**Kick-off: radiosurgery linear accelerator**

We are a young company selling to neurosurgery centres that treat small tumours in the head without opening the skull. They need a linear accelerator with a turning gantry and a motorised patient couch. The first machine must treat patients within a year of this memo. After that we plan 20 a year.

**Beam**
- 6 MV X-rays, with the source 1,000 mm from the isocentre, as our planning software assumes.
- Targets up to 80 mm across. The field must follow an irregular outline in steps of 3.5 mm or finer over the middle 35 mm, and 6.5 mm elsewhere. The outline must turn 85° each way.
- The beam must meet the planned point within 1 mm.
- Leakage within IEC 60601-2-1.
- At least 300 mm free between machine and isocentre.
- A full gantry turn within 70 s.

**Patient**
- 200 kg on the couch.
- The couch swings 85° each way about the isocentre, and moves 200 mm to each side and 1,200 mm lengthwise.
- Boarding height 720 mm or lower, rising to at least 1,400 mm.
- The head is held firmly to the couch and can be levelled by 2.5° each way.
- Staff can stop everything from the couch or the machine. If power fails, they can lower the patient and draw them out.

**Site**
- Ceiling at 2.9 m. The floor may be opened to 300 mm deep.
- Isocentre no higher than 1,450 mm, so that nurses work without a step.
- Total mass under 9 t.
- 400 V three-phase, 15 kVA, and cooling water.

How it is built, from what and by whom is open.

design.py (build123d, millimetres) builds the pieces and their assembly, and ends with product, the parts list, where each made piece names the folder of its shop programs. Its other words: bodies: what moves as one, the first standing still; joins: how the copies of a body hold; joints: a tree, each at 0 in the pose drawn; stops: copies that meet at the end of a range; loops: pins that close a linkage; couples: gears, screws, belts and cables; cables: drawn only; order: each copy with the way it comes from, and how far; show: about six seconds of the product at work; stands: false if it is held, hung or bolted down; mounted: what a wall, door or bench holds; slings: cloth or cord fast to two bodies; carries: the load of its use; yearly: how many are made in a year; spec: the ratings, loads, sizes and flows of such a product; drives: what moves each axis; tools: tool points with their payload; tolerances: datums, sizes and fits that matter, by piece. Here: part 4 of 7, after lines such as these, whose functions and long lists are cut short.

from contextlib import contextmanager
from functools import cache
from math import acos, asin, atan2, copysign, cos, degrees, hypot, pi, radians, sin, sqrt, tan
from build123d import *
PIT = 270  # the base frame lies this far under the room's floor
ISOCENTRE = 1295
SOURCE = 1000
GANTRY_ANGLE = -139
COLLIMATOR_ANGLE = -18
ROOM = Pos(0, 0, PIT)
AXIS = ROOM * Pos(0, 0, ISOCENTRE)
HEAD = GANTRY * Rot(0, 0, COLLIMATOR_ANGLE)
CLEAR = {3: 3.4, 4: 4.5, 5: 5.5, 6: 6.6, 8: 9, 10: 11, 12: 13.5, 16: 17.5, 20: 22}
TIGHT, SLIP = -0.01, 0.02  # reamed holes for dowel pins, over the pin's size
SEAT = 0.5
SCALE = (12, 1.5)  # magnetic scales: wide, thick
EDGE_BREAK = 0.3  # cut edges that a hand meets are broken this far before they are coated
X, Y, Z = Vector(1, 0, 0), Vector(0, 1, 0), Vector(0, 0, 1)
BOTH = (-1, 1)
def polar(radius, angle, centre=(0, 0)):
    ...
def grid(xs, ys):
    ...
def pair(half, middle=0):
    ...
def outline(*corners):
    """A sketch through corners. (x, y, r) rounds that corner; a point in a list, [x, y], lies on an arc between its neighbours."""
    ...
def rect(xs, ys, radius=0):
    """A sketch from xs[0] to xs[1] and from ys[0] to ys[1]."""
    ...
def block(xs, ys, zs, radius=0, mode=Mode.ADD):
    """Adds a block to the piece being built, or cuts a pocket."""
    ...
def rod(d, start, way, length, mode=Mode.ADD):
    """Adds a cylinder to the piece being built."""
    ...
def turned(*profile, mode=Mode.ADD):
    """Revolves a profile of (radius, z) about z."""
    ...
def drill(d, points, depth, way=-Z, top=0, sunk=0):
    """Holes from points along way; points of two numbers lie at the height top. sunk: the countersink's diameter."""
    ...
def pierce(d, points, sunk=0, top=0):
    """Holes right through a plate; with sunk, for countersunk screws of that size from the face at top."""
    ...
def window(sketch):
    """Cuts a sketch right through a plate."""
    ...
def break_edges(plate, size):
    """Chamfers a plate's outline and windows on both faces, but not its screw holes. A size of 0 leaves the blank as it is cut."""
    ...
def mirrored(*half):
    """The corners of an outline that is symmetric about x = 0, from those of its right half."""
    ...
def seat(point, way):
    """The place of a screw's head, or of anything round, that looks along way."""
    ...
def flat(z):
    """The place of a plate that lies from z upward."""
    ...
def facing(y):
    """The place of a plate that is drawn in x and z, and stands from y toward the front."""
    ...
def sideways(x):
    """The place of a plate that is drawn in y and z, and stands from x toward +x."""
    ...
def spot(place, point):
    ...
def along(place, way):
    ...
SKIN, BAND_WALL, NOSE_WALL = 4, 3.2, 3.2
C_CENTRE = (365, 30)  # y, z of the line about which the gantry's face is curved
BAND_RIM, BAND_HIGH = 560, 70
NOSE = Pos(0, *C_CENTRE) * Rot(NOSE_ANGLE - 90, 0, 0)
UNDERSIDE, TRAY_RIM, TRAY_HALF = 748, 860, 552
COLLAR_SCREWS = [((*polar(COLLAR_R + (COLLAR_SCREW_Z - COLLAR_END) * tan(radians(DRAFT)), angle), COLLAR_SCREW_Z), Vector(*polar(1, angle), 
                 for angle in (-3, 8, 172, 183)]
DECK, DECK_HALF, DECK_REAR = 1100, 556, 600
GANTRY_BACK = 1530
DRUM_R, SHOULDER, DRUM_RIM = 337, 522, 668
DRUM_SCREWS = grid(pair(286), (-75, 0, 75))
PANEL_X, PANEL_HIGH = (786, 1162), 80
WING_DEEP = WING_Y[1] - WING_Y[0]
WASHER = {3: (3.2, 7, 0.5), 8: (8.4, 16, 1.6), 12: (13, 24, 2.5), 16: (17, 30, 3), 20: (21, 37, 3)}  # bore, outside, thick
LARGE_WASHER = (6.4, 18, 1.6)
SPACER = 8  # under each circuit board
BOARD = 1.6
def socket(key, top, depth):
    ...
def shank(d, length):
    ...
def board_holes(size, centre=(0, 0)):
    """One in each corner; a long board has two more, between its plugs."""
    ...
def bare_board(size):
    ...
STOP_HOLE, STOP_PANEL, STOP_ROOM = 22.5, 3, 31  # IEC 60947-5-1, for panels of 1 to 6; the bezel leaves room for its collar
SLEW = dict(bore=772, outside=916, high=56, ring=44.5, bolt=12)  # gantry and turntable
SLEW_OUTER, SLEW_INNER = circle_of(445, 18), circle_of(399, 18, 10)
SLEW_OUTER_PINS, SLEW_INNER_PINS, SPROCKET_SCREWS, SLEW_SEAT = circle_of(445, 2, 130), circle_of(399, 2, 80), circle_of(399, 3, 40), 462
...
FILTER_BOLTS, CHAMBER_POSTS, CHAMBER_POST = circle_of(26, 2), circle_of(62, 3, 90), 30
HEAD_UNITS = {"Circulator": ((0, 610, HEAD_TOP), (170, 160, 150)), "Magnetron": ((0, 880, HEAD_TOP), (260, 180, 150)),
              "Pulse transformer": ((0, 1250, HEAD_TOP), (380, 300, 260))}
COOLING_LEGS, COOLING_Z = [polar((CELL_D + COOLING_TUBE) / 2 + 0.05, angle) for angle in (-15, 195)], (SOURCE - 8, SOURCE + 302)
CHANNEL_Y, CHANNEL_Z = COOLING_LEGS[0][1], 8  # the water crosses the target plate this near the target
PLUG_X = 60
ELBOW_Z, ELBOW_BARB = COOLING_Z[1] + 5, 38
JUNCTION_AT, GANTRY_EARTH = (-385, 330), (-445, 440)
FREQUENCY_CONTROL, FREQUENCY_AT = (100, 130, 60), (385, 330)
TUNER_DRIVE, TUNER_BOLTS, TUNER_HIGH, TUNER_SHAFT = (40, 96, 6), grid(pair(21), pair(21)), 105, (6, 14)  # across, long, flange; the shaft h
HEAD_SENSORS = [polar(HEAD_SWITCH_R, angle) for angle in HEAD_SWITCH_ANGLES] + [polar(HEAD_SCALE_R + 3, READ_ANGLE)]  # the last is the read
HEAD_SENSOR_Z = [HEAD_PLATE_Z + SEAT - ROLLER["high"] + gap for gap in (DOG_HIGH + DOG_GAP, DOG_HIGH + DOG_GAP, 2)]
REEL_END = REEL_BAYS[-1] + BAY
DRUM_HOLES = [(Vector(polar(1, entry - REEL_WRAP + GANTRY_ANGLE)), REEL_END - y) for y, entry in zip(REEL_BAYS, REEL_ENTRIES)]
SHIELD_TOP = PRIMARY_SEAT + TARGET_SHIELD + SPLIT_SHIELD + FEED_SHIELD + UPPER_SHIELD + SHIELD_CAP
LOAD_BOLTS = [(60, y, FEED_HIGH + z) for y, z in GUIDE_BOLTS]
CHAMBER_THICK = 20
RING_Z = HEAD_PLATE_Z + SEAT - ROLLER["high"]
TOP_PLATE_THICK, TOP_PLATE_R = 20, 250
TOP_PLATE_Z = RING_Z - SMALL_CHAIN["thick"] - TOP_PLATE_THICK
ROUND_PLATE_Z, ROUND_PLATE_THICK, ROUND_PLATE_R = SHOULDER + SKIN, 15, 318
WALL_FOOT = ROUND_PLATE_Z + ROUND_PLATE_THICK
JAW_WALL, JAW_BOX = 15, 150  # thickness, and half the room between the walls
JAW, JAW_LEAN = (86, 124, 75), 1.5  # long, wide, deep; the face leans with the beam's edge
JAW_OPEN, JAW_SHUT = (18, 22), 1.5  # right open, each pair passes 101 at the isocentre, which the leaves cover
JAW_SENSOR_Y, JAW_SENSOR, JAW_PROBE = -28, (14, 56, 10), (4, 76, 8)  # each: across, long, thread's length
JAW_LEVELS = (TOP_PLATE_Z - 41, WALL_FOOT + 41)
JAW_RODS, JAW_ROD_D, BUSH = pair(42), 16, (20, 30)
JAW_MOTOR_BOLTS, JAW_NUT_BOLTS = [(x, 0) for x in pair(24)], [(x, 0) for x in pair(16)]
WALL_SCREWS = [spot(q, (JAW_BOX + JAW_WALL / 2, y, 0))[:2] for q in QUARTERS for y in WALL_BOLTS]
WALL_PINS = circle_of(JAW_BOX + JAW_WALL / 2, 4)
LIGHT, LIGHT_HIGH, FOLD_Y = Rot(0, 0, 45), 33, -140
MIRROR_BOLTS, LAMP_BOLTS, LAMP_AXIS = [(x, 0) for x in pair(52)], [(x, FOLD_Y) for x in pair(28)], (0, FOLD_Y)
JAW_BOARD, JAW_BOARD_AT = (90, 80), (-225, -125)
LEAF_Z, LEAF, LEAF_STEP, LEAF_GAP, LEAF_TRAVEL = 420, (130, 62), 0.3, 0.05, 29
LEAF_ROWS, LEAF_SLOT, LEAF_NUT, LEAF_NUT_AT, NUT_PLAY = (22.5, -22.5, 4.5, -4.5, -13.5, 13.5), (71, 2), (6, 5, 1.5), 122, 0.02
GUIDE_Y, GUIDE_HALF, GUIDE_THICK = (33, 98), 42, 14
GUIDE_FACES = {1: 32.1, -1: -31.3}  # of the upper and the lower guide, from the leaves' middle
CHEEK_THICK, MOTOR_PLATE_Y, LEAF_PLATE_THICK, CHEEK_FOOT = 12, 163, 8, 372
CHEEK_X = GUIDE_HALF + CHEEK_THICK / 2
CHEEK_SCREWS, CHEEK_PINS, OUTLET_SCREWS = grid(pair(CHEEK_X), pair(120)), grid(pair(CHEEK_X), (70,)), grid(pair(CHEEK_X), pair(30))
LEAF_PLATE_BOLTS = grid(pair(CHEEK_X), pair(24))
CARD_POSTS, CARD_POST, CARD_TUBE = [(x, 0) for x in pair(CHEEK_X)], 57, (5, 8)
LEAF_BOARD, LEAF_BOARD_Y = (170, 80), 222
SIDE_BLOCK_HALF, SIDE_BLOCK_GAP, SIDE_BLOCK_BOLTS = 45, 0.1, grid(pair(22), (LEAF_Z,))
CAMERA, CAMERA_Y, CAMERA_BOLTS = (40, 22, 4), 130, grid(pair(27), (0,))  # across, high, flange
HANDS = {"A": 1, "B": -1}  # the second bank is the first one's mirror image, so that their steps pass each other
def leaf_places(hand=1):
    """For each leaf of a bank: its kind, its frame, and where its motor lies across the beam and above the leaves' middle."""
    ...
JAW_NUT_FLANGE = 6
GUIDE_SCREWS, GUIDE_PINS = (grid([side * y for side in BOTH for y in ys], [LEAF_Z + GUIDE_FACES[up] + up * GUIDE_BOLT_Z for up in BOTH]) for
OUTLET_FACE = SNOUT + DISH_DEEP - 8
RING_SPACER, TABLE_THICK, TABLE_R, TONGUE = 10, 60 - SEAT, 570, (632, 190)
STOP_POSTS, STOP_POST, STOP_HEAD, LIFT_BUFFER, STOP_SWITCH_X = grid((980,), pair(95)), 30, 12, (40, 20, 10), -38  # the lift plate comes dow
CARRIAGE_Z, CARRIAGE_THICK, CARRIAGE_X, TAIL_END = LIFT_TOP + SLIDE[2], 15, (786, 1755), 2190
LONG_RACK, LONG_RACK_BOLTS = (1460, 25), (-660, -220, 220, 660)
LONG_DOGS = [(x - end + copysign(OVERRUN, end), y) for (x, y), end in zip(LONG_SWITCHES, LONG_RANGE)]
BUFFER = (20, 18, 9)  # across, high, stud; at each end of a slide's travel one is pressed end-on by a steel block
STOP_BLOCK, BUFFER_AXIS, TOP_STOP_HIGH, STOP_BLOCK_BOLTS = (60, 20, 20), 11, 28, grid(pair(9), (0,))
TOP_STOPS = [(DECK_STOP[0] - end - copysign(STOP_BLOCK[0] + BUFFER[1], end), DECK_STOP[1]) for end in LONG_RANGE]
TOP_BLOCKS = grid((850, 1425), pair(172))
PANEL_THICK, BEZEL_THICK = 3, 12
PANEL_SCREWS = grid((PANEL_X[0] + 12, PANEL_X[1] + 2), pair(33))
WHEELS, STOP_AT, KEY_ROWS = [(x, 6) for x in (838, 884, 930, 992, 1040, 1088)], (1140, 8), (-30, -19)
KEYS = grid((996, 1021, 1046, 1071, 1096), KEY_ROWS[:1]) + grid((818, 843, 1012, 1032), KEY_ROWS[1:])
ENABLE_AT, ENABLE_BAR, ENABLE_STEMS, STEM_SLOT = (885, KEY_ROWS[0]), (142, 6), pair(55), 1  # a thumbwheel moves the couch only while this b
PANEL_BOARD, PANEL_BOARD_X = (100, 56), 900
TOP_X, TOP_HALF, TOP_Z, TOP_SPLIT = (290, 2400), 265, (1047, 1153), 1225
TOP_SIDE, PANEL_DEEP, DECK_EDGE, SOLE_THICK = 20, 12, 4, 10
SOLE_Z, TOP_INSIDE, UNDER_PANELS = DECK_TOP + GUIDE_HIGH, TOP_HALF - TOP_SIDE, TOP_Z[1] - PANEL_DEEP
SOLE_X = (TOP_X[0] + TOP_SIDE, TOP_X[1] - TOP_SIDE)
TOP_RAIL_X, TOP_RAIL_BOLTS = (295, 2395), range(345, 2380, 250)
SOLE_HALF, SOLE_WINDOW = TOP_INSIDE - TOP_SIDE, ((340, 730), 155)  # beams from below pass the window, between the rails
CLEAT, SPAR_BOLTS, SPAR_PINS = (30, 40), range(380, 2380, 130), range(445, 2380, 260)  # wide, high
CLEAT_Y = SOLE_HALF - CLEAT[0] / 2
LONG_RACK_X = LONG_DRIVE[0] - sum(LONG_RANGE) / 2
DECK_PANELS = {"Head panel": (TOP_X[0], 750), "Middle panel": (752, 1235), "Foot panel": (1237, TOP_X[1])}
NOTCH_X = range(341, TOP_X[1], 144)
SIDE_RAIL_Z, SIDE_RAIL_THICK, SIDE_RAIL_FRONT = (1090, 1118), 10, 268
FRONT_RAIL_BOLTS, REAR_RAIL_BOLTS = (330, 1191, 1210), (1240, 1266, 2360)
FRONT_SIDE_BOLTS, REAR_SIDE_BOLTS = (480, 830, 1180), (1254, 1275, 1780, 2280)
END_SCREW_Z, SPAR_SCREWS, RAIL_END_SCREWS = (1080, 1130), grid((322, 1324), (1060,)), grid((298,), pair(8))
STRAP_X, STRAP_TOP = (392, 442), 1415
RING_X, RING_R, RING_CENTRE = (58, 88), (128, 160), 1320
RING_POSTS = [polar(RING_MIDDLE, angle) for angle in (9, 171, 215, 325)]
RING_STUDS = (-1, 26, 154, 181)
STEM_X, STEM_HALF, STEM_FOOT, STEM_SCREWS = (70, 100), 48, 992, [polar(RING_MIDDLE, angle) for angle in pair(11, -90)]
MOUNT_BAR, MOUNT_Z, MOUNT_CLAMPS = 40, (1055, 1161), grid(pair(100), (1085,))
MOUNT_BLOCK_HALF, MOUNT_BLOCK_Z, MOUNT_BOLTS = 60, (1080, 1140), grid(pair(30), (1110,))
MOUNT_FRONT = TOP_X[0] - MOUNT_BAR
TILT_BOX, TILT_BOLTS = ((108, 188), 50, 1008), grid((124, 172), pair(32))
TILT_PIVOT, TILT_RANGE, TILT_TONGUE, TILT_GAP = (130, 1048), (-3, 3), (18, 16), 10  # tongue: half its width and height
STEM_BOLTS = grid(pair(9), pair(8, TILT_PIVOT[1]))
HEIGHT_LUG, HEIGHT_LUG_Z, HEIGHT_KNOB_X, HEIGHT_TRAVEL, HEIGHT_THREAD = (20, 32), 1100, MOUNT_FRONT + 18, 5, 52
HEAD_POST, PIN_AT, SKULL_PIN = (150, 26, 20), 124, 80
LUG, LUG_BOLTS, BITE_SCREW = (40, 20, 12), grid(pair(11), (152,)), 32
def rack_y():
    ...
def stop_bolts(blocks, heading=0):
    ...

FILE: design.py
def make_lock_knob():
    """A switch in the coils of the top's brake and clutch. Pushed in, it latches and locks the top whatever the controller asks; held out, it frees the top from the rescue unit's battery."""
    with BuildPart() as knob:
        turned(*shank(12, 16), (6, 0), (18, 0), (20, 4), (20, 38), (16, 44), (5, 44), (5, 98), (0, 98))
    return knob.part


def wing_opening():
    return rect((PANEL_X[0] + 22, PANEL_X[1] - 6), pair(34), 6)


def wing_holes():
    extrude(flat(WING_DEEP - SKIN) * wing_opening(), SKIN, dir=Z, mode=Mode.SUBTRACT)
    drill(CLEAR[4], PANEL_SCREWS, SKIN, top=WING_DEEP)


def make_wing_post():
    with BuildPart() as post:
        rod(40, (0, 0, 0), Z, WING_DEEP - SKIN)
        drill(6, [(0, 0)], 20, Z)
    return post.part


def panel_blank(thick, stop_hole):
    extrude(rect((PANEL_X[0] + 2, PANEL_X[1] + 10), pair(PANEL_HIGH / 2 + 1), 4), thick)
    pierce(stop_hole, [STOP_AT])
    pierce(CLEAR[4], PANEL_SCREWS)


WHEEL_SLOT, KEY_HOLE = (20, 13), 7.2


def make_control_plate():
    with BuildPart() as plate:
        panel_blank(PANEL_THICK, STOP_HOLE)
        for x, y in WHEELS:
            window(rect(pair(WHEEL_SLOT[0] / 2, x), pair(WHEEL_SLOT[1] / 2, y)))
        first, second = [(ENABLE_AT[0] + x, ENABLE_AT[1]) for x in ENABLE_STEMS]
        pierce(KEY_HOLE, KEYS + [first])
        with BuildSketch(Pos(*second)):
            SlotCenterToCenter(STEM_SLOT, KEY_HOLE)  # the bar's second stem finds its own place
        extrude(amount=PANEL_THICK, mode=Mode.SUBTRACT)
    return plate.part


def make_control_bezel():
    with BuildPart() as bezel:
        panel_blank(BEZEL_THICK, STOP_ROOM)
        for xs in ((814, 955), (965, 1113)):
            window(rect(xs, (-7, 30), 3))
        for xs in ((807, 959), (984, 1108)):
            window(rect(xs, (KEY_ROWS[0] - 6, KEY_ROWS[1] + 6), 3))
    return bezel.part


def make_thumbwheel():
    """It clips into its slot; z = 0 is the plate's face."""
    with BuildPart() as wheel:
        block(pair(WHEEL_SLOT[0] / 2), pair(WHEEL_SLOT[1] / 2), (-20, 0))
        block(pair(WHEEL_SLOT[0] / 2 + 2), pair(WHEEL_SLOT[1] / 2 + 2), (0, 2), 2)
        rod(16, (0, -4, 1), Y, 8)
    return wheel.part


def make_panel_key():
    with BuildPart() as key:
        rod(KEY_HOLE, (0, 0, 0), -Z, 16)
        block(pair(8), pair(4.5), (0, BEZEL_THICK), 1.5)
    return key.part


def make_enable_bar():
    with BuildPart() as bar:
        block(pair(ENABLE_BAR[0] / 2), pair(ENABLE_BAR[1] / 2), (2, BEZEL_THICK), 1.5)
        for x in ENABLE_STEMS:
            rod(KEY_HOLE + 2, (x, 0, 0), Z, 3)
            rod(KEY_HOLE, (x, 0, 0), -Z, 16)
    return bar.part


def make_panel_board():
    return bare_board(PANEL_BOARD)


def make_top_rail():
    return profile_rail(TOP_RAIL_X, TOP_RAIL_BOLTS)


def make_top_block():
    return guide_block()


def make_top_sole():
    with BuildPart() as sole:
        extrude(rect(SOLE_X, pair(SOLE_HALF)), SOLE_THICK)
        window(rect(SOLE_WINDOW[0], pair(SOLE_WINDOW[1]), 40))
        pierce(6, LONG_DOGS)
        pierce(CLEAR[8], grid(TOP_RAIL_BOLTS, pair(CLEAT_Y)))
        pierce(CLEAR[6], grid(TOP_RAIL_BOLTS, pair(TOP_BLOCKS[1][1])) + stop_bolts(TOP_STOPS) + [(LONG_RACK_X + x, rack_y()) for x in LONG_RACK_BOLTS])
        for side in BOTH:
            drill(5, [(x, side * SOLE_HALF, SOLE_THICK / 2) for x in FRONT_SIDE_BOLTS + REAR_SIDE_BOLTS], 14, -side * Y)
    return sole.part


def make_cleat():
    """It lies on the sole, and is screwed to it beside each of the rail's screws."""
    wide, high = CLEAT
    across = lambda xs: [(x, wide / 2, sum(SIDE_RAIL_Z) / 2 - SOLE_Z - SOLE_THICK) for x in xs]
    with BuildPart() as cleat:
        block(SOLE_X, pair(wide / 2), (0, high))
        drill(CLEAR[8], across(SPAR_BOLTS), wide, -Y)
        drill(10 + SLIP, across(SPAR_PINS), wide, -Y)
        drill(8, grid(TOP_RAIL_BOLTS, (0,)), 26, Z)
    return cleat.part


def make_spar(edge=EDGE_BREAK):
    """The top's main beam, in one length; the sides are bolted to its outer face."""
    with BuildPart() as spar:
        extrude(rect(SOLE_X, (TOP_Z[0], UNDER_PANELS)), TOP_SIDE)
        pierce(5, SPAR_SCREWS)
        pierce(CLEAR[8], grid(SPAR_BOLTS, (sum(SIDE_RAIL_Z) / 2,)))
        pierce(10 + TIGHT, grid(SPAR_PINS, (sum(SIDE_RAIL_Z) / 2,)))
        pierce(CLEAR[6], grid(FRONT_SIDE_BOLTS + REAR_SIDE_BOLTS, (SOLE_Z + SOLE_THICK / 2,)))  # wide for the sides' M5 screws, whose row is long
        break_edges(spar, edge)
    return spar.part


def panel_screws(name):
    return grid(pair((DECK_PANELS[name][1] - DECK_PANELS[name][0]) / 2 - 72, sum(DECK_PANELS[name]) / 2), pair(TOP_HALF - TOP_SIDE / 2))


def top_side(xs, end, sole_bolts, rail_bolts, edge):
    with BuildPart() as side:
        extrude(rect(xs, (TOP_Z[0], UNDER_PANELS)), TOP_SIDE)
        break_edges(side, edge)
        pierce(CLEAR[5], grid(sole_bolts, (SOLE_Z + SOLE_THICK / 2,)) + grid((end,), END_SCREW_Z) + [(x, z) for x, z in SPAR_SCREWS if xs[0] < x < xs[1]])
        if xs[0] == TOP_X[0]:
            pierce(4, [(x, sum(SIDE_RAIL_Z) / 2 + z) for x, z in RAIL_END_SCREWS])
        pierce(6, grid(rail_bolts, (sum(SIDE_RAIL_Z) / 2,)))
        pierce(8, [(x, sum(SIDE_RAIL_Z) / 2) for x in SPAR_BOLTS if xs[0] < x < xs[1]])
        drill(5, [(x, UNDER_PANELS, TOP_SIDE / 2) for name in DECK_PANELS for x, y in panel_screws(name) if y > 0 and xs[0] < x < xs[1]], 14, -Y)
    return side.part


END_X = (TOP_X[0] + TOP_SIDE / 2, TOP_X[1] - TOP_SIDE / 2)


def make_front_side(edge=EDGE_BREAK):
    return top_side((TOP_X[0], TOP_SPLIT), END_X[0], FRONT_SIDE_BOLTS, FRONT_RAIL_BOLTS, edge)


def make_rear_side(edge=EDGE_BREAK):
    return top_side((TOP_SPLIT, TOP_X[1]), END_X[1], REAR_SIDE_BOLTS, REAR_RAIL_BOLTS, edge)


def make_top_end():
    """It passes 30 over the carriage's deck, so that it traps no finger."""
    with BuildPart() as end:
        extrude(rect(pair(TOP_INSIDE), (SOLE_Z, UNDER_PANELS)), TOP_SIDE)
        pierce(CLEAR[8], [(0, HEIGHT_LUG_Z)])
        pierce(10, MOUNT_CLAMPS)
        for side in BOTH:
            drill(5, [(side * TOP_INSIDE, z, TOP_SIDE / 2) for z in END_SCREW_Z], 14, -side * X)
    return end.part


def deck_panel(name):
    """The notches index the patient's supports."""
    xs = DECK_PANELS[name]
    with BuildPart() as panel:
        extrude(rect(xs, pair(TOP_HALF)), PANEL_DEEP)
        fillet(panel.edges().filter_by(Axis.X).group_by(Axis.Z)[-1], DECK_EDGE)
        pierce(14, grid([x for x in NOTCH_X if xs[0] < x < xs[1]], pair(TOP_HALF)))
        pierce(CLEAR[5], panel_screws(name), 5, PANEL_DEEP)
    return panel.part


def make_head_panel():
    return deck_panel("Head panel")


def make_middle_panel():
    return deck_panel("Middle panel")


def make_foot_panel():
    return deck_panel("Foot panel")


def side_rail(xs, bolts, end_screws=()):
    """28 x 10, the section of an operating table's rail."""
    with BuildPart() as rail:
        block(xs, pair((SIDE_RAIL_Z[1] - SIDE_RAIL_Z[0]) / 2), (0, SIDE_RAIL_THICK))
        pierce(CLEAR[6], grid(bolts, (0,)), 6, SIDE_RAIL_THICK)
        if end_screws:
            pierce(CLEAR[4], end_screws)
    return rail.part


def make_front_side_rail():
    return side_rail((SIDE_RAIL_FRONT, TOP_SPLIT - 1), FRONT_RAIL_BOLTS, RAIL_END_SCREWS)


def make_rear_side_rail():
    return side_rail((TOP_SPLIT + 1, TOP_X[1]), REAR_RAIL_BOLTS)


def make_strap():
    def arch(out):
        half = TOP_HALF + SIDE_RAIL_THICK + out
        return Plane.YZ * outline(*mirrored((half, SIDE_RAIL_Z[0]), (half, 1230, 200 + out), (half - 75 - 0.3 * out, STRAP_TOP + out, 110 + out)))
    with BuildPart() as strap:
        extrude(arch(2), STRAP_X[1] - STRAP_X[0], dir=X)
        extrude(arch(0), STRAP_X[1] - STRAP_X[0], dir=X, mode=Mode.SUBTRACT)
    return strap.part


def mount_slots():
    """For the clamp levers and the height lug."""
    with BuildSketch(mode=Mode.PRIVATE) as slots:
        with Locations(MOUNT_CLAMPS):
            SlotCenterToCenter(2 * HEIGHT_TRAVEL, CLEAR[10], rotation=90)
        with Locations((0, HEIGHT_LUG_Z)):
            SlotCenterToCenter(2 * HEIGHT_TRAVEL, HEIGHT_LUG[0] + 0.2, rotation=90)
    return slots.sketch


def make_mount_bar(edge=EDGE_BREAK):
    """The height knob lifts it on the top's lug, and the levers then clamp it."""
    with BuildPart() as bar:
        block(pair(TOP_HALF - 2), MOUNT_Z, (0, MOUNT_BAR))
        window(mount_slots())
        pierce(CLEAR[8], MOUNT_BOLTS, 8, MOUNT_BAR)
        drill(CLEAR[8], [(0, MOUNT_Z[0], HEIGHT_KNOB_X - MOUNT_FRONT)], HEIGHT_LUG_Z - MOUNT_Z[0], Y)
        break_edges(bar, edge)
    return bar.part


def make_height_lug():
    """z runs from the top's end toward the ring."""
    with BuildPart() as lug:
        rod(HEIGHT_LUG[0], (0, 0, 0), Z, HEIGHT_LUG[1])
        drill(8, [(0, 0)], 14, Z)
        drill(8, [(0, -HEIGHT_LUG[0] / 2, TOP_X[0] - HEIGHT_KNOB_X)], HEIGHT_LUG[0], Y)
    return lug.part


def make_mount_block():
    front = STEM_X[1] + TILT_GAP
    with BuildPart() as body:
        block(pair(MOUNT_BLOCK_HALF), MOUNT_BLOCK_Z, (0, MOUNT_FRONT - front))
        drill(8, MOUNT_BOLTS, 26, top=MOUNT_FRONT - front)
        drill(6, [(y, MOUNT_BLOCK_Z[0], x - front) for x, y in TILT_BOLTS], 20, Y)
    return body.part


def make_tilt_gear():
    """Its case, with a hand wheel each side; its gearing locks itself."""
    xs, half, foot = TILT_BOX
    middle = (sum(xs) / 2, (foot + MOUNT_BLOCK_Z[0]) / 2 - 2)
    with BuildPart() as gear:
        block(xs, pair(half), (foot + 22, MOUNT_BLOCK_Z[0]), 6)
        rod(12, (middle[0], -half - 24, middle[1]), Y, 2 * half + 48)
        for side in BOTH:
            rod(56, (middle[0], side * (half + 10), middle[1]), side * Y, 10)
            rod(26, (middle[0], side * (half + 10), middle[1]), side * Y, 24)
        drill(CLEAR[6], TILT_BOLTS, 60, top=MOUNT_BLOCK_Z[0])
        block((xs[0], TILT_PIVOT[0] + 15), pair(TILT_TONGUE[0] + 0.05), (foot, TILT_PIVOT[1] + TILT_TONGUE[1] + 3), mode=Mode.SUBTRACT)
        drill(12.04, [(TILT_PIVOT[0], -26, TILT_PIVOT[1])], 52, Y)
    return gear.part


TONGUE_TAPS = (6, [(STEM_X[1], y, z) for y, z in STEM_BOLTS], 20, X)


def make_tilt_gear_tongue():
    """The gear's output, which carries the ring's stem."""
    with BuildPart() as tongue:
        block((STEM_X[1], TILT_PIVOT[0] + 12), pair(TILT_TONGUE[0]), pair(TILT_TONGUE[1], TILT_PIVOT[1]))
        rod(12, (TILT_PIVOT[0], -25, TILT_PIVOT[1]), Y, 50)
        drill(*TONGUE_TAPS)
    return tongue.part


CLAMP_THREAD = 56


def make_clamp_lever():
    with BuildPart() as lever:
        turned(*shank(10, CLAMP_THREAD), (5, 0), (11, 0), (11, 22), (8, 26), (0, 26))
        extrude(Plane.YZ * outline((0, 4), (0, 24), (-132, 8, 4), (-132, -8, 4), (-20, 4)), 8, both=True)
    return lever.part


def make_height_knob():
    with BuildPart() as knob:
        turned(*shank(8, HEIGHT_THREAD), (4, 0), (8, 0), (8, 4), (6, 4), (6, 66), (14, 70), (14, 96, 6), (0, 96))
    return knob.part


def make_ring_stem():
    """The ring lies in its rebate."""
    top = RING_CENTRE - sqrt(RING_R[0] ** 2 - STEM_HALF**2)
    with BuildPart() as stem:
        extrude(outline(*mirrored((STEM_HALF - 18, STEM_FOOT, 10), (STEM_HALF, MOUNT_BLOCK_Z[0]), (STEM_HALF, top), [0, RING_CENTRE - RING_R[0]])), STEM_X[1] - STEM_X[0])
        drill(2 * RING_R[1], [(0, RING_CENTRE)], RING_X[1] - STEM_X[0], Z)
        pierce(CLEAR[6], STEM_BOLTS)
        pierce(CLEAR[6], [(x, RING_CENTRE + y) for x, y in STEM_SCREWS])
    return stem.part


def make_head_ring():
    thick = RING_X[1] - RING_X[0]
    with BuildPart() as ring:
        turned((RING_R[0], EDGE_BREAK), (RING_R[0] + EDGE_BREAK, 0), (RING_R[1] - 2, 0), (RING_R[1], 2), (RING_R[1], thick - 2), (RING_R[1] - 2, thick),
               (RING_R[0] + EDGE_BREAK, thick), (RING_R[0], thick - EDGE_BREAK))
        pierce(CLEAR[8], RING_POSTS)
        drill(4, LUG_BOLTS, 16, top=thick)
        for angle in RING_STUDS:
            drill(8, [(*polar(RING_R[1], angle), thick / 2)], 16, -Vector(polar(1, angle)))
        drill(6, STEM_SCREWS, 20, top=thick)
    return ring.part


def make_head_post():
    with BuildPart() as post:
        block(pair(HEAD_POST[2] / 2), pair(HEAD_POST[1] / 2), (0, HEAD_POST[0]))
        drill(8, [(0, 0)], 22, Z)
        drill(6, [(HEAD_POST[2] / 2, 0, PIN_AT)], HEAD_POST[2], -X)
    return post.part


def make_skull_pin():
    with BuildPart() as pin:
        turned((0, -SKULL_PIN), (0.4, -SKULL_PIN), (3, 8 - SKULL_PIN), (3, 0), (6, 0), (6, 7), (0, 7))
        socket(4, 7, 4)
    return pin.part


def make_bite_lug():
    with BuildPart() as lug:
        block(pair(LUG[1]), pair(LUG[2] / 2, LUG_BOLTS[0][1]), (0, LUG[0]))
        pierce(CLEAR[4], LUG_BOLTS)
        drill(CLEAR[6], [(0, LUG_BOLTS[0][1] + LUG[2] / 2, BITE_SCREW)], LUG[2], -Y)
    return lug.part


def make_bite_bar():
    """Drawn from the ring's face, and down from the lug."""
    with BuildPart() as bar:
        extrude(outline((2, 0, 8), (92, 0), (92, -12), (12, -12, 4), (12, -80), (2, -80)), 12)
        drill(6, [(BITE_SCREW, 0, 6)], 12, -Y)
    return bar.part


def make_thumb_screw():
    with BuildPart() as screw:
        turned(*shank(6, 22), (3, 0), (5, 0), (5, 6), (12, 6), (12, 12), (0, 12))
    return screw.part


# ---------------------------------------------------------------- the assembly, in the order of work
PLACES, BODIES, JOINS, ORDER, JOINTS, COUPLES, LOOPS, STOPS, DRIVES = {}, {}, [], [], [], [], [], [], []
BENCH = dict(body="stand", frame=ROOM, steps=ORDER)
HERE = Location()


@contextmanager
def on(**changes):
    """Inside it, copies go onto another body, are placed in another frame, or are listed in other steps."""
    before = dict(BENCH)
    BENCH.update(changes)
    yield
    BENCH.update(before)


def within(place, **changes):
    return on(frame=BENCH["frame"] * place, **changes)


def way_in(come, travel, path):
    """path: straight moves from its place outward."""
    return {"path": [along(BENCH["frame"], move) for move in path]} if path else {"from": along(BENCH["frame"], come), "travel": travel}


@contextmanager
def aside(come=Z, travel=200, path=None):
    """What is fitted inside it is built on the bench first, and then brought in as one."""
    steps = []
    with on(steps=steps):
        yield
    group = steps[0].get("group") or steps[0]["put"][0]
    BENCH["steps"] += [{"group": group + " unit", "steps": steps}, {"put": [f"@{group} unit"], **way_in(come, travel, path)}]


def fit(name, *places, come=Z, travel=120, path=None, body=None, with_last=False, **how):
    """Puts copies of a piece in place, in one step, and returns their names."""
    known = PLACES.setdefault(name, [])
    names = [f"{name}-{len(known) + k + 1}" for k in range(len(places))]
    known += [BENCH["frame"] * place for place in places]
    BODIES.setdefault(body or BENCH["body"], []).extend(names)
    if with_last:
        BENCH["steps"][-1]["put"] += names
    else:
        BENCH["steps"].append({"put": list(names), **(how or (way_in(come, travel, path) if BENCH["steps"] else {}))})
    return names


def join(kind, copies, *others):
    JOINS.extend([copy, other, kind] for copy in copies for some in others for other in some)
    return copies


def screws(head, d, length, points, top=0, way=Z, travel=0, then=()):
    """Screws whose heads look along way; points of two numbers lie at the height top. All that go into metal are set with threadlocker."""
    return fit(f"{head} screw M{d}x{length}", *[seat((*p, top)[:3], way) for p in points], come=way, travel=travel or length + 4,
               path=then and [way * (travel or length + 4), *then])


def nuts(d, points, top, way=Z, washers=True):
    if washers:
        fit(f"Washer M{d}", *[seat((*p, top)[:3], way) for p in points], come=way, travel=2 * d)
    fit(f"Nut M{d}", *[seat((*p, top)[:3], way) * flat(WASHER[d][2] if washers else 0) for p in points], come=way, travel=2 * d)


def dowels(d, length, points, z, tight_in, way=Z):
    """Pins that stand from z along way, and are pressed in from that side."""
    return join("press", fit(f"Dowel pin {d}x{length}", *[seat((*p, z)[:3], way) for p in points], come=way, travel=length + 12), tight_in)


def cover_screws(points, top=0, way=Z):
    """Button screws on large washers, so that the plastic doesn't creep under them."""
    points = [Vector((*p, top)[:3]) for p in points]
    fit("Large washer", *[seat(p, way) for p in points], come=way, travel=10)
    screws("Button", 6, 16, [p + way * LARGE_WASHER[2] for p in points], way=way)


def at(points, z=0):
    return [Pos(x, y, z) for x, y in points]


def joint(name, kind, carrier, point=(0, 0, 0), axis=Z, span=None, moves=None, **more):
    JOINTS.append({"name": name, "type": kind, "on": carrier, "moves": moves or name, "at": spot(BENCH["frame"], point), "axis": along(BENCH["frame"], axis),
                   **({"range": list(span)} if span else {}), **more})


def drive(name, by, rated, peak, speed):
    DRIVES.append({"joint": name, "by": by, "rated": rated, "peak": peak, "speed": speed, "brake": True})


def stop_blocks(name, points, z, heading=0, way=Z, plate=CARRIAGE_THICK, path=None):
    """Blocks that stand along way on a plate's face at z, and are screwed from its other side."""
    blocks = fit(name, *[Pos(*p, z) * Rot(0, 0, heading) * Rot(90 - 90 * way.Z, 0, 0) for p in points], come=way, travel=40, path=path)
    screws("Cap", 6, plate + 10, stop_bolts(points, heading), z - way.Z * plate, -way)
    return blocks


def buffer_on(point, z, way):
    return fit("Buffer", seat(Vector(*point, z + BUFFER_AXIS) + way * STOP_BLOCK[0] / 2, way), come=way, travel=BUFFER[2] + 3)


def stops(name, span, moving, fixed):
    STOPS.extend({"joint": name, "at": end, "between": list(both)} for end, both in zip(span, zip(moving, fixed)))


def mount_board(name, size, travel=0):
    """On its spacers, from z = 0."""
    fit("Board spacer", *at(board_holes(size)), travel=12)
    fit(name, flat(SPACER), travel=20)
    screws("Cap", 3, 6, board_holes(size), SPACER + BOARD, travel=travel)


def mount_gearmotor(name, axis):
    """Its flange lies on z = 0. Returns its case and its shaft."""
    joint(axis + " pinion", "hinge", BENCH["body"])
    return fit(name, HERE) + fit(name + " shaft", HERE, body=axis + " pinion", with_last=True)


def mount_pinion(name, axis, hub, gear, z, screw):
    with within(flat(z), body=axis + " pinion"):
        wheel = fit(name, HERE, come=-Z, travel=gear["out"] + z + hub[1] + 2)
        screws("Set", hub[2], screw, [(key_top(gear) + screw, 0, hub[3])], way=X)
    return wheel

def mount_slewing_ring(axis, frame, flange, top_of_plate):
    """Bearing, sensors, sprocket and chain drive of the gantry or the turntable. The bearing's seat on the copy frame is z = 0, and the drive lies along +y for the turntable, -y for the gantry."""
    heading = 0 if flange.position.Y > 0 else 180
    *switches, read_head = [seat((*p, SLEW["high"] - 2), -Z) for p in slew_sensors(heading)]
    if top_of_plate:
        fit("Sensor bridge", *[Pos(x, y) * Rot(0, 0, degrees(atan2(y, x))) for x, y in slew_sensors(heading)])
        screws("Sunk", 5, 16, slew_sensors(heading), BRIDGE[3], travel=50)
    fit("Short switch" if top_of_plate else "Limit switch", *switches, travel=30)  # the gantry turns further: there they are index marks, and its gearmotor's cam switch ends the travel
    fit("Short read head" if top_of_plate else "Read head", read_head, travel=30)
    dowels(10, 50, SLEW_OUTER_PINS, -18, frame)
    fit("Slewing outer ring", HERE)
    fit("Slewing inner ring", TURNED[axis], body=axis, with_last=True)
    screws("Cap", 12, 50, SLEW_OUTER, SLEW["ring"] - 13)
    with within(TURNED[axis] * flat(SLEW["high"]), body=axis):
        with aside(Z):
            wheel = fit("Large sprocket", HERE)
            dowels(12, 60, SLEW_INNER_PINS, -20, wheel)  # they stand out on both sides: into the ring, and into what it carries
            join("glue", fit("Angle scale", flat(-SCALE[1]), come=-Z), wheel)
        screws("Sunk", 8, 25, SPROCKET_SCREWS, BIG_CHAIN["thick"])
    with within(flange):
        plate_side = Z if top_of_plate else -Z
        with aside(plate_side):
            fit("Motor plate", flat(-MOTOR_PLATE))
            motor = mount_gearmotor("Slewing motor", axis)
            screws("Cap", 10, 30, gear_bolts(SLEW_GEAR), -MOTOR_PLATE, -Z)
            z = min(spot(flange.inverse(), (0, 0, SLEW["high"] + t))[2] for t in (0, BIG_CHAIN["thick"]))
            small = mount_pinion("Drive pinion", axis, DRIVE_HUB, SLEW_GEAR, z, 10)
        z = 0 if top_of_plate else -MOTOR_PLATE
        fit("Washer M12", *[seat((*p, z), plate_side) for p in TENSION_SLOTS], come=plate_side, travel=10)
        screws("Cap", 12, 35, TENSION_SLOTS, z + plate_side.Z * WASHER[12][2], plate_side)
    chain = fit("Drive chain", flat(SLEW["high"] + BIG_CHAIN["thick"] / 2) * Rot(0, 0, heading), in_place="wound")
    COUPLES.append({"follows": axis + " pinion", "drive": axis, "between": small + wheel, "belt": chain[0]})
    drive(axis, motor, 1500, 3500, 6)


TURNED = {"turntable": HERE, "gantry": Rot(0, 0, -GANTRY_ANGLE)}


def assemble_base():
    base = fit("Base plate", flat(-PIT))
    join("weld", fit("Rib", *[sideways(x - RIB_THICK / 2) for x in pair(RIB_X)]), base)
    join("weld", fit("Pedestal", *[Pos(x, BIG_CHAIN["centres"], BASE_TOP) for x, y in TENSION_SLOTS if y > 0]), base)
    blocks = [Rot(0, 0, end) * Pos(TURN_STOP_AT[0], side * (TONGUE[1] + LIFT_BUFFER[1]), BASE_TOP) * Rot(0, 0, 90 - 90 * side) for side, end in zip(BOTH, TURN_ENDS)]
    join("weld", fit("Turntable stop", *blocks), base)
    for turn in (0, 180):
        join("weld", fit("Well wall", Rot(0, 0, turn)), base)
    joint("turntable", "hinge", "stand", (0, 0, BASE_TOP + SLEW["high"] / 2), span=TURN_ENDS)
    stops("turntable", TURN_ENDS, 2 * ["Turntable plate-1"],
          [fit("Lift buffer", place * seat((0, 0, TURN_STOP_AT[1]), -Y), come=along(place, -Y), travel=20)[0] for place in blocks])
    with within(flat(BASE_TOP - SEAT)):
        mount_slewing_ring("turntable", base, Pos(0, BIG_CHAIN["centres"], SEAT + PEDESTAL[2] + MOTOR_PLATE), True)
    with aside(Z):
        cover = fit("Pit cover", flat(-PIT_COVER))
        join("weld", fit("Joist", *at(grid((0,), JOIST_YS), -PIT_COVER - JOIST[2]), come=-Z), cover)
    screws("Sunk", 6, 16, PIT_COVER_SCREWS)
    fit("Floor rim", HERE)
    for x, y, z in RIM_SCREWS:
        screws("Sunk", 5, 10, [(x, y, z)], way=-Vector(x, y).normalized())


def assemble_reel():
    """z = 0 is the back of the stand plate, and z runs to the rear. The halves come in above and below the tube bar."""
    for k in range(len(REEL_BAYS) + 1):
        z = k * (DIVIDER + BAY)
        for turn, side in zip((180, 0), BOTH):
            fit("Loop divider", flat(z) * Rot(0, 0, turn), path=[2 * Z, side * 50 * Y, (540 - z) * Z])
        if k < len(REEL_BAYS):
            fit("Reel post", *at(REEL_POSTS, z + DIVIDER), travel=REEL_POST_STUD + 3)
    screws("Cap", 6, 12, REEL_POSTS, z + DIVIDER)


def assemble_stand():
    fit("Shim pack", *at(FOOT_BOLTS, STAND_Z[0] - SHIM))
    with aside(Z):
        foot = fit("Stand foot", flat(STAND_Z[0]))
        plate = join("weld", fit("Stand plate", Pos(0, 0, ISOCENTRE) * facing(BEARING_Y + STAND_PLATE)), foot)
        walls = join("weld", fit("Stand wall", sideways(-PLATE_HALF), sideways(PLATE_HALF - WALL_THICK)), foot, plate)
        join("weld", fit("Middle shelf", flat(MID_SHELF_Z), come=Y, travel=320), walls)
        bar = join("weld", fit("Tube bar", Pos(0, 0, ISOCENTRE) * facing(TUBE_Y[1] + 15), come=Y, travel=320), walls)
        join("weld", fit("Display tube", Pos(0, 0, ISOCENTRE) * facing(TUBE_Y[1]), come=-Y, travel=300), bar)
        shelf = join("weld", fit("Top shelf", flat(SHELF_Z)), walls, plate)
        posts = join("weld", fit("Corner post", *[Pos(x, y, SHELF_Z + SHELF_THICK) * Rot(0, 0, 0 if x > 0 else 180) for x, y in POSTS]), shelf)
        join("weld", fit("Roof frame", flat(ROOF_Z)), posts)
    screws("Set", 16, 30, FOOT_JACKS, STAND_Z[0] - SHIM + 30)
    fit("Washer M20", *at(FOOT_BOLTS, FOOT_TOP), travel=10)
    screws("Cap", 20, 60, FOOT_BOLTS, FOOT_TOP + WASHER[20][2])
    for rib, point in zip(("Rib-1", "Rib-2"), FOOT_PINS):
        dowels(12, 50, [point], FOOT_TOP - 50, [rib])
    with within(Pos(0, BEARING_Y + STAND_PLATE, ISOCENTRE) * Rot(-90, 0, 0)):
        assemble_reel()
    with within(sideways(PLATE_HALF) * Pos(*DOSE_AT)):
        fit("Dose monitor", HERE)
        screws("Cap", 6, 20, feet(DOSE_MONITOR), UNIT_FOOT)
    with within(facing(BEARING_Y)):
        fit("Panel post", *at(PANEL_POSTS))
        screws("Cap", 8, 50, PANEL_POSTS, -STAND_PLATE, -Z)
    with within(Pos(*TERMINAL_AT, STAND_Z[0]) * Rot(180, 0, 0)):
        fit("Terminal box", HERE, come=Y, travel=140)
        screws("Cap", 6, 20, feet(TERMINAL_BOX), UNIT_FOOT)
    with within(Pos(*MANIFOLD_AT, STAND_Z[0]) * Rot(180, 0, 0)):
        fit("Water manifold", HERE, come=-Y, travel=360)
        screws("Cap", 6, 20, feet(MANIFOLD), UNIT_FOOT)
    screws("Cap", 6, 12, [STAND_EARTH], FOOT_TOP)
    joint("gantry", "hinge", "stand", (0, BEARING_Y - SLEW["high"] / 2, ISOCENTRE), Y, (-185 - GANTRY_ANGLE, 185 - GANTRY_ANGLE))
    with within(Pos(0, 0, ISOCENTRE) * facing(BEARING_Y + SEAT)):
        mount_slewing_ring("gantry", plate, Pos(0, -BIG_CHAIN["centres"], SEAT) * Rot(180, 0, 0), False)
    with within(Pos(SENSOR_R, 0, ISOCENTRE) * facing(BEARING_Y + STAND_PLATE)):
        under_bar = [-100 * Z, -150 * Y, -600 * Z]
        lock = fit("Gantry lock", HERE, path=under_bar) + fit("Gantry lock pin", HERE, body="gantry lock", with_last=True)
        screws("Cap", 8, 25, LOCK_SCREWS, -LOCK_FLANGE, -Z, then=under_bar)
        joint("gantry lock", "slide", "stand", span=(0, LOCK_STROKE), after={"gantry": -GANTRY_ANGLE}, holds_by=lock)
    with within(Pos(*INTERLOCK_AT, MID_SHELF_Z + MID_SHELF_THICK)):
        mount_board("Interlock board", INTERLOCK_BOARD, travel=40)
    for name in sorted(UNITS, key=lambda name: UNITS[name][0][1]):
        place, size = UNITS[name]
        fit(name, Pos(*place), come=Y, travel=INNER_Y[1] - place[1] + size[1] / 2 + 10)
        screws("Cap", 8, 16, feet(size, place), place[2] + UNIT_FOOT)
    fit("Water thermostat", Pos(*thermostat(-THERMOSTAT_DEEP)), travel=THERMOSTAT_DEEP + 5)
    for name, holes in (("Lower centre panel", LOWER_CENTRE_SCREWS), ("Upper centre panel", UPPER_CENTRE_SCREWS)):
        with within(facing(INNER_Y[0])):
            fit(name, HERE)
            screws("Button", 5, 10, holes, SHEET)
    for side, name in zip(BOTH, ("Left front panel", "Right front panel")):
        fit(name, HERE, come=-Y)
        screws("Button", 5, 10, [(side * x, STAND_Y[0], z) for x, z in grid(FRONT_XS, PANEL_LEVELS)], way=-Y)
        outside = lambda points: [(side * STAND_HALF, y, z) for y, z in points]
        screws("Button", 5, 10, outside(grid((RETURN_SCREW_Y,), PANEL_LEVELS)), way=side * X)
        place = sideways(min(side * STAND_HALF, side * INNER_HALF))
        with aside(side * X):
            fit("Side panel", place)
            with within(Plane(outside([STOP_BOX_AT])[0], x_dir=side * Y, z_dir=side * X).location):
                fit("Stop box", HERE)
                screws("Button", 5, 10, STOP_BOX_BOLTS, -SHEET, -Z)
            with within(seat(outside([DOOR_KNOB])[0], side * X)):
                fit("Panel knob", HERE)
                screws("Button", 6, 12, [(0, 0)], -SHEET, -Z)
        screws("Button", 5, 10, outside(grid(DOOR_YS, PANEL_LEVELS[:2])), way=side * X)
        fit("Upper side panel", place, come=side * X)
        screws("Button", 5, 10, outside(UPPER_DOOR_SCREWS), way=side * X)
    for x in REAR_PANELS:
        with within(Pos(x, 0) * facing(STAND_Y[1])):
            with aside(-Z):
                fit("Rear panel", HERE)
                fit("Fan", *at(FANS, SHEET))
                fan_bolts = [(x + dx, z + dz) for x, z in FANS for dx, dz in FAN_BOLTS]
                screws("Cap", 4, 45, fan_bolts, 0, -Z)
                nuts(4, fan_bolts, SHEET + FAN[1], Z, False)
            screws("Button", 5, 10, grid(REAR_XS, PANEL_LEVELS), 0, -Z)
    fit("Roof", flat(STAND_Z[1] - SHEET))
    screws("Button", 5, 10, ROOF_SCREWS, STAND_Z[1])


def assemble_gantry_frame():
    back = fit("Back plate", facing(GANTRY_BACK))
    join("weld", fit("Hub ring", facing(GANTRY_BACK + HUB_THICK), come=Y), back)
    bar = join("weld", fit("Drum bar", facing(GANTRY_BACK + DRUM_BAR[2]), come=Y), back)
    drum = join("weld", fit("Cable drum", facing(REEL_END), come=Y), bar)
    bulkhead = join("weld", fit("Bulkhead", facing(BACK_FRONT + HEAD_PLATE_THICK)), back)
    head = join("weld", fit("Head plate", flat(HEAD_PLATE_Z), come=-Y), bulkhead)
    for side in BOTH:
        join("weld", fit("Side plate", sideways(side * SIDE_MIDDLE - SIDE_THICK / 2), come=side * X), back, bulkhead, head)
    with within(facing(REEL_END)):
        for out, z in DRUM_HOLES:
            join("glue", fit("Drum bush", seat(out * (REEL_DRUM[0] / 2 + 1) + z * Z, -out), come=out, travel=20), drum)


def assemble_counterweight():
    with within(facing(BACK_FRONT)):
        stack = WEIGHTS * WEIGHT_THICK
        fit("Tie rod M20x470", *at(WEIGHT_RODS, stack + 30), travel=50)
        for k in range(WEIGHTS):
            fit("Counterweight", flat(k * WEIGHT_THICK), travel=stack + 40 - k * WEIGHT_THICK)
        nuts(20, WEIGHT_RODS, stack)
        for place in at(TRIM_AT, stack):
            with within(place):
                fit("Trim weight", HERE)
                screws("Cap", 12, 60, TRIM_BOLTS, TRIM[2])


def assemble_beam_line():
    for k in range(2):
        with aside(Z, 120):
            ring = fit("Lower shield", flat(SHIELD_SEAT + k * LOWER_SHIELD))
            dowels(10, 30, SHIELD_PINS, SHIELD_SEAT + k * LOWER_SHIELD + 15, ring, -Z)
    dowels(8, 30, PRIMARY_PINS, PRIMARY_SEAT - 14, ring)
    fit("Target shield", flat(PRIMARY_SEAT))
    with aside(Z, 300):
        with aside(Z):  # brazed in a hydrogen furnace
            last = target = fit("Target plate", flat(SOURCE - TARGET_THICK))
            join("braze", fit("Target button", flat(SOURCE - BUTTON_THICK), travel=20), target)
            for side in BOTH:
                join("braze", fit("Channel plug", seat((side * PLUG_X, CHANNEL_Y, SOURCE - TARGET_THICK + CHANNEL_Z), side * X), come=side * X, travel=20), target)
            cells = []
            for k, name in enumerate(("End cavity", "Cavity", "Feed cavity", "Cavity", "Bunching cavity")):
                last = join("braze", fit(name, flat(SOURCE + k * CELL)), last)
                cells += last
            join("braze", fit("Waveguide", flat(FEED_Z), come=Y), ["Feed cavity-1"])
            tubes = join("braze", fit("Cooling tube", *at(COOLING_LEGS, COOLING_Z[0]), travel=260), target, cells)
        gun = join("weld", fit("Electron gun", flat(GUN_Z)), last)
        fit("Primary collimator", flat(PRIMARY_FOOT), come=-Z)
        screws("Cap", 6, 30, TARGET_BOLTS, SOURCE - CELL_SPIGOT[1])
        with within(flat(PRIMARY_FOOT) * Rot(0, 180, 0)):
            fit("Flattening filter", HERE)
            screws("Cap", 4, 12, FILTER_BOLTS, 4)
            fit("Chamber post", *at(CHAMBER_POSTS))
            fit("Dose chamber", flat(CHAMBER_POST))
            screws("Cap", 5, 60, CHAMBER_POSTS, CHAMBER_POST + CHAMBER_THICK)
    screws("Cap", 8, 35, PRIMARY_BOLTS, SOURCE - TARGET_THICK + PRIMARY_RIM)
    for name, (place, size) in HEAD_UNITS.items():
        fit(name, Pos(*place), travel=300)
        screws("Cap", 8, 25, feet(size, place), HEAD_TOP + UNIT_FOOT)
    for y, way in zip(CIRCULATOR_Y, (-Y, Y)):
        screws("Cap", 6, 20, [(x, y + way.Y * GUIDE_FLANGE[2], FEED_Z + z) for x, z in GUIDE_BOLTS], way=way, then=[400 * Z])
    with within(Pos(LOAD_BOLTS[0][0], sum(CIRCULATOR_Y) / 2, FEED_Z) * Rot(0, 0, -90)):
        fit("Water load", HERE)
        screws("Cap", 6, 20, [(x, GUIDE_FLANGE[2], z) for x, z in GUIDE_BOLTS], way=Y)
    at_magnetron, size = HEAD_UNITS["Magnetron"]
    with within(Pos(*at_magnetron) * seat((-size[0] / 2, 0, TUNER_HIGH), -X)):
        fit("Tuner drive", HERE, travel=30)
        screws("Cap", 4, 16, TUNER_BOLTS, TUNER_DRIVE[2], travel=TUNER_DRIVE[1] + 24)
    with within(Pos(*FREQUENCY_AT, HEAD_TOP)):
        fit("Frequency control", HERE)
        screws("Cap", 6, 20, feet(FREQUENCY_CONTROL), UNIT_FOOT)
    z = PRIMARY_SEAT + TARGET_SHIELD
    for turn, side in zip((0, 180), BOTH):
        fit("Split shield", flat(z) * Rot(0, 0, turn), path=[side * 140 * X, 400 * Z])
    z += SPLIT_SHIELD
    for name, thick in (("Feed shield", FEED_SHIELD), ("Upper shield", UPPER_SHIELD), ("Shield cap", SHIELD_CAP)):
        fit(name, flat(z), travel=360)
        z += thick
    fit("Tie rod M16x520", *at(SHIELD_RODS, SHIELD_TOP + 20), travel=550)
    nuts(16, SHIELD_RODS, SHIELD_TOP)
    join("glue", fit("Gun plug", flat(GUN_Z)), gun)
    fit("Gun shield", flat(SHIELD_TOP))
    screws("Cap", 6, 20, GUN_SHIELD_BOLTS, SHIELD_TOP + GUN_SHIELD_FOOT[2])
    for tube, leg in zip(tubes, COOLING_LEGS):
        join("crimp", fit("Hose elbow", Pos(*leg, ELBOW_Z), travel=30), [tube])


def assemble_jaws():
    """Each pair is built between its two walls."""
    for level, opening, turn, tag in zip(JAW_LEVELS, JAW_OPEN, (0, 90), "XY"):
        with aside(-Z), within(flat(level) * Rot(0, 0, turn)):
            fit("Jaw rod", *[seat((-JAW_BOX, y, 0), X) for y in JAW_RODS])
            for number in (1, 2):
                with within(Rot(0, 0, 180 * number) * sideways(0)):  # z runs outward
                    name, back = f"jaw {tag}{number}", opening + JAW[0]
                    with on(body=name), aside(Z, JAW_BOX):
                        jaw = fit("Jaw", flat(back) * Rot(0, 180, 0))
                        for z, come in ((back - BUSH[1], Z), (opening + 3, -Z)):
                            join("press", fit("Jaw bush", *at(grid(JAW_RODS, (0,)), z), come=come, travel=40), jaw)
                        nut = fit("Jaw nut", flat(back))
                        screws("Cap", 4, 16, JAW_NUT_BOLTS, back + JAW_NUT_FLANGE)
                    fit("Jaw wall", flat(JAW_BOX) * Rot(0, 0, 2 * turn))
                    screws("Cap", 8, 30, grid(JAW_RODS, (0,)), JAW_BOX + JAW_WALL)
                    motor = fit("Jaw motor", flat(JAW_BOX + JAW_WALL), travel=100)
                    screws("Cap", 5, 16, JAW_MOTOR_BOLTS, JAW_BOX + JAW_WALL + 5)
                    with within(Rot(0, 0, 2 * turn) * Pos(0, JAW_SENSOR_Y)):
                        fit("Jaw sensor", flat(JAW_BOX + JAW_WALL), travel=80)
                        fit("Jaw sensor rod", flat(back), body=name, with_last=True)
                    joint(name, "slide", "collimator", (0, 0, back), Z, (JAW_SHUT - opening, 0))
                    drive(name, motor + nut, 160, 400, 10)


def leaf_opening(x):
    """The leaves are set to a round field."""
    return round(sqrt(LEAF_TRAVEL**2 - (0.96 * x) ** 2), 1)


def assemble_leaves():
    cheek = lambda side: sideways(side * CHEEK_X - CHEEK_THICK / 2)
    fit("Leaf cheek", cheek(-1))
    guides = {(bank, up): fit(name, Rot(0, 0, 90 - 90 * bank) * flat(LEAF_Z + GUIDE_FACES[up]) * Rot(0, 90 - 90 * up, 0), come=X)
              for bank in BOTH for up, name in zip(BOTH, ("Lower leaf guide", "Leaf guide"))}
    for name in ("Left side block", "Right side block"):
        fit(name, HERE, come=X)
    fit("Leaf cheek", cheek(1), come=X)
    for side in BOTH:
        for (bank, up), guide in guides.items():
            dowels(4, 20, [(side * (GUIDE_HALF - 8), y, z) for y, z in GUIDE_PINS if y * bank > 0 and (z - LEAF_Z) * up > 0], 0, guide, side * X)
        screws("Cap", 4, 20, [(side * (GUIDE_HALF + CHEEK_THICK), y, z) for y, z in GUIDE_SCREWS + SIDE_BLOCK_BOLTS], way=side * X)
    for (bank, hand), other in zip(HANDS.items(), "BA"):
        with within(Rot(0, 0, 90 - 90 * hand)):
            leaf_nuts = []
            for k, (kind, frame, x, z) in enumerate(leaf_places(hand)):
                name, tip, row = f"leaf {bank}{k + 1}", leaf_opening(frame.position.X), LEAF_ROWS[k % len(LEAF_ROWS)]
                with on(body=name), aside(Y, 100), within(frame):
                    blade = fit(kind, Plane((0, tip, 0), x_dir=Y, z_dir=X).location)
                    leaf_nuts += join("glue", fit("Leaf nut", Pos(hand * copysign(LEAF_STEP / 2, row), 0, row) * facing(tip + LEAF_NUT_AT), come=X, travel=5), blade)
                back = round(LEAF_TRAVEL - tip, 1)  # a leaf crosses the field once the one that faces it has drawn back
                joint(name, "slide", "collimator", (x, sum(GUIDE_Y) / 2, LEAF_Z), Y, (-LEAF_TRAVEL - tip, back), after={f"leaf {other}{k + 1}": back})
            with within(flat(LEAF_Z) * facing(MOTOR_PLATE_Y + LEAF_PLATE_THICK)):  # z runs toward the beam
                fit("Leaf motor plate", flat(LEAF_PLATE_THICK / 2) * Rot(0, 90 - 90 * hand, 0) * flat(-LEAF_PLATE_THICK / 2), come=-Z)
                screws("Cap", 4, 20, LEAF_PLATE_BOLTS, 0, -Z)
                motors = fit("Leaf motor", *[seat((x, z, 0), -Z) for kind, frame, x, z in leaf_places(hand)], come=-Z, travel=90)
                fit("Card post", *at(CARD_POSTS, -CARD_POST), come=-Z)
                fit("Motor card", flat(-CARD_POST - 3), come=-Z)
                screws("Cap", 4, 80, CARD_POSTS, -CARD_POST - 3, -Z)
            for k, by in enumerate(zip(motors, leaf_nuts)):
                drive(f"leaf {bank}{k + 1}", list(by), 8, 16, 8)


def assemble_collimator():
    under, span = flat(HEAD_PLATE_Z + SEAT) * Rot(180, 0, 0), pair(COLLIMATOR_STOP, -COLLIMATOR_ANGLE)
    joint("collimator", "hinge", "gantry", (0, 0, RING_Z + ROLLER["high"] / 2), Z, span)
    pins = dowels(*STOP_PIN, STOP_PINS, HEAD_TOP - STOP_PIN[1], ["Head plate-1"])
    *switches, read_head = [Pos(*p, z) for p, z in zip(HEAD_SENSORS, HEAD_SENSOR_Z)]
    fit("Limit switch", *switches, travel=80)
    fit("Read head", read_head, travel=80)
    screws("Cap", 6, 12, [GANTRY_EARTH], HEAD_TOP)
    with within(Pos(0, SMALL_CHAIN["centres"], HEAD_TOP + TENSION_PLATE)):
        with aside(Z):
            fit("Tension plate", flat(-TENSION_PLATE))
            with within(Rot(0, 0, 90)):
                motor = mount_gearmotor("Collimator motor", "collimator")
            screws("Sunk", 6, 22, gear_bolts(HEAD_GEAR), -TENSION_PLATE, -Z)
        fit("Washer M8", *at(TENSION_BOLTS), travel=10)
        screws("Cap", 8, 30, TENSION_BOLTS, WASHER[8][2])
        with within(Rot(0, 0, 90)):
            small = mount_pinion("Collimator pinion", "collimator", HEAD_HUB, HEAD_GEAR, RING_Z - SMALL_CHAIN["thick"] - HEAD_TOP - TENSION_PLATE, 12)
    with within(Pos(*JUNCTION_AT, HEAD_TOP)):
        fit("Terminal box", HERE)
        screws("Cap", 6, 20, feet(TERMINAL_BOX), UNIT_FOOT)
    with within(under):
        dowels(8, 40, ROLLER_OUTER_PINS, -18, ["Head plate-1"])
        fit("Collimator outer ring", HERE)
        fit("Collimator inner ring", Rot(0, 0, -COLLIMATOR_ANGLE), body="collimator", with_last=True)
        screws("Cap", 10, 50, ROLLER_OUTER, ROLLER["ring"] - 11)
    with on(body="collimator", frame=HEAD):
        with aside(-Z):
            top = TOP_PLATE_Z + TOP_PLATE_THICK
            plate = fit("Top plate", flat(TOP_PLATE_Z))
            dowels(8, 40, ROLLER_INNER_PINS, RING_Z - 22, plate)  # pressed on the bench, so that the bearing's rollers take no load
            dowels(6, 24, WALL_PINS, TOP_PLATE_Z + 14, plate, -Z)
            assemble_jaws()
            screws("Sunk", 8, 35, WALL_SCREWS, top)
            for wall, point in zip((2, 4, 1, 3), WALL_PINS):
                dowels(6, 24, [point], WALL_FOOT + 10, [f"Jaw wall-{wall}"], -Z)
            with within(flat(top) * LIGHT):
                for name, bolts in (("Field mirror", MIRROR_BOLTS), ("Field lamp", LAMP_BOLTS)):
                    fit(name, HERE)
                    screws("Cap", 5, 16, bolts, 4)
            wheel = fit("Collimator sprocket", flat(top))
            stops("collimator", span, 2 * fit("Collimator dog", flat(RING_Z)), pins)
            screws("Cap", 5, 16, DOG_BOLTS, top, -Z)
            join("glue", fit("Collimator scale", flat(RING_Z)), wheel)
        screws("Cap", 10, 50, ROLLER_INNER, TOP_PLATE_Z, -Z)
        with aside(-Z):
            with aside(-Z):
                assemble_leaves()
            for k, point in enumerate(CHEEK_PINS):
                dowels(5, 24, [point], ROUND_PLATE_Z - 10, [f"Leaf cheek-{k + 1}"])
            with aside(Z):
                fit("Round plate", flat(ROUND_PLATE_Z))
                for turn in (0, 180):
                    with within(Rot(0, 0, turn) * Pos(0, CAMERA_Y, ROUND_PLATE_Z) * Rot(0, 180, 0)):
                        fit("Leaf camera", HERE)
                        screws("Cap", 4, 16, CAMERA_BOLTS, CAMERA[2])
            screws("Sunk", 6, 30, CHEEK_SCREWS, WALL_FOOT)
            with within(Pos(*JAW_BOARD_AT, WALL_FOOT)):
                mount_board("Jaw board", JAW_BOARD)
            for turn in (0, 180):
                with within(Rot(0, 0, turn) * Pos(0, LEAF_BOARD_Y, ROUND_PLATE_Z) * Rot(0, 180, 0)):
                    mount_board("Leaf board", LEAF_BOARD)
        screws("Cap", 8, 30, WALL_SCREWS, ROUND_PLATE_Z, -Z)
        fit("Lamp holder", flat(top) * LIGHT * Pos(*LAMP_AXIS), come=-Z, travel=160)
    chain = fit("Collimator chain", flat(RING_Z - SMALL_CHAIN["thick"] / 2), in_place="wound")
    COUPLES.append({"follows": "collimator pinion", "drive": "collimator", "between": small + wheel, "belt": chain[0]})
    drive("collimator", motor, 80, 200, 6)


def assemble_head_covers():
    with aside(-Z, 520):
        tray = fit("Tray", HERE)
        join("glue", fit("Tray post", *at(TRAY_POSTS, UNDERSIDE + SKIN)), tray)
        for point, way in COLLAR_SCREWS:
            screws("Button", 5, 10, [point], way=way)
            nuts(5, [Vector(point) - way * SKIN], 0, -way, False)
    screws("Cap", 6, 45, TRAY_POSTS, HEAD_TOP, travel=340)
    with on(body="collimator", frame=HEAD):
        fit("Drum", HERE, come=-Z, travel=320)
        screws("Button", 5, 16, DRUM_SCREWS, SHOULDER, -Z)
        fit("Outlet ring", flat(OUTLET_FACE), come=-Z)
        screws("Sunk", 4, 25, OUTLET_SCREWS, OUTLET_FACE, -Z)
    with within(NOSE):
        with aside(-Y, 400):
            nose = fit("Nose", NOSE.inverse())
            join("glue", fit("Nose rib", flat(NOSE_RIB_Z), come=Y), nose)
        screws("Cap", 8, 25, NOSE_RIB_SCREWS, NOSE_RIB_Z + NOSE_RIB_THICK)
    fit("Hood", HERE, travel=300)
    cover_screws(HOOD_SCREWS, DECK)

def assemble_gantry_covers():
    for name, angles in FACE_RIBS.items():
        with aside(path=[(0, -8, -4), (0, -40, 0), (0, -150, -390), 1300 * X] if name == "Upper face" else [(0, -600, 0)]):
            face = fit(name, HERE)
            for angle in angles:
                join("glue", fit("Face rib", Pos(0, *polar(RIB_R, angle, C_CENTRE)) * Rot(angle, 0, 0), come=Vector(0, *polar(1, angle))), face)
        for side in BOTH:
            screws("Cap", 6, 40, [(side * FRAME_HALF, *polar(RIB_R, angle, C_CENTRE)) for angle in angles], way=side * X)
    with aside(-Y, 600):
        cover = fit("Weight cover", HERE)
        for side in BOTH:
            join("glue", fit("Cover block", *[flat(z) * Rot(0, 90 - 90 * side, 0) * flat(-COVER_BLOCK_THICK / 2) for z in COVER_BLOCKS], come=-side * X), cover)
    screws("Cap", 6, 65, [(x, GANTRY_BACK, z) for x, z in grid(pair(COVER_BLOCK_X), COVER_BLOCKS)], way=Y)
    for side, name in zip(BOTH, ("Left band", "Right band")):
        fit("Flank", sideways(side * (FRAME_HALF + SKIN / 2) - SKIN / 2), come=side * X)
        cover_screws([(side * (FRAME_HALF + SKIN), y, z) for y, z in FLANK_SCREWS], way=side * X)
        with aside(path=[-KEYHOLE[2] * Z, 48 * side * X, -500 * Z]):
            band = fit(name, sideways(side * BAND_RIM))
            for post, points in (("Band post", [BAND_LOCK]), ("Band stud", BAND_STUDS)):
                join("glue", fit(post, *[seat((side * FRAME_HALF, y, z), side * X) for y, z in points], come=-side * X), band)
        screws("Cap", 8, 40, [(side * INSIDE_HALF, *BAND_LOCK)], way=-side * X, then=[200 * Z])
    fit("Top cover", HERE, path=[(0, 40, 50), 1200 * X])
    cover_screws(TOP_COVER_SCREWS, DECK)
    cover_screws([(x, GANTRY_BACK + SKIN, z) for x, z in TOP_COVER_BACK_SCREWS], way=Y)
    with on(body="stand", frame=AXIS * facing(TUBE_Y[0])):
        fit("Display case", HERE)
        screws("Cap", 4, 20, DISPLAY_BOLTS, DISPLAY_BACK)
        with within(flat(DISPLAY_BACK)):
            mount_board("Display board", DISPLAY_BOARD)
        fit("Display window", flat(DISPLAY_DEEP - DISPLAY_WINDOW))
        fit("Washer M3", *at(WINDOW_SCREWS, DISPLAY_DEEP), travel=10)
        screws("Button", 3, 10, WINDOW_SCREWS, DISPLAY_DEEP + WASHER[3][2])
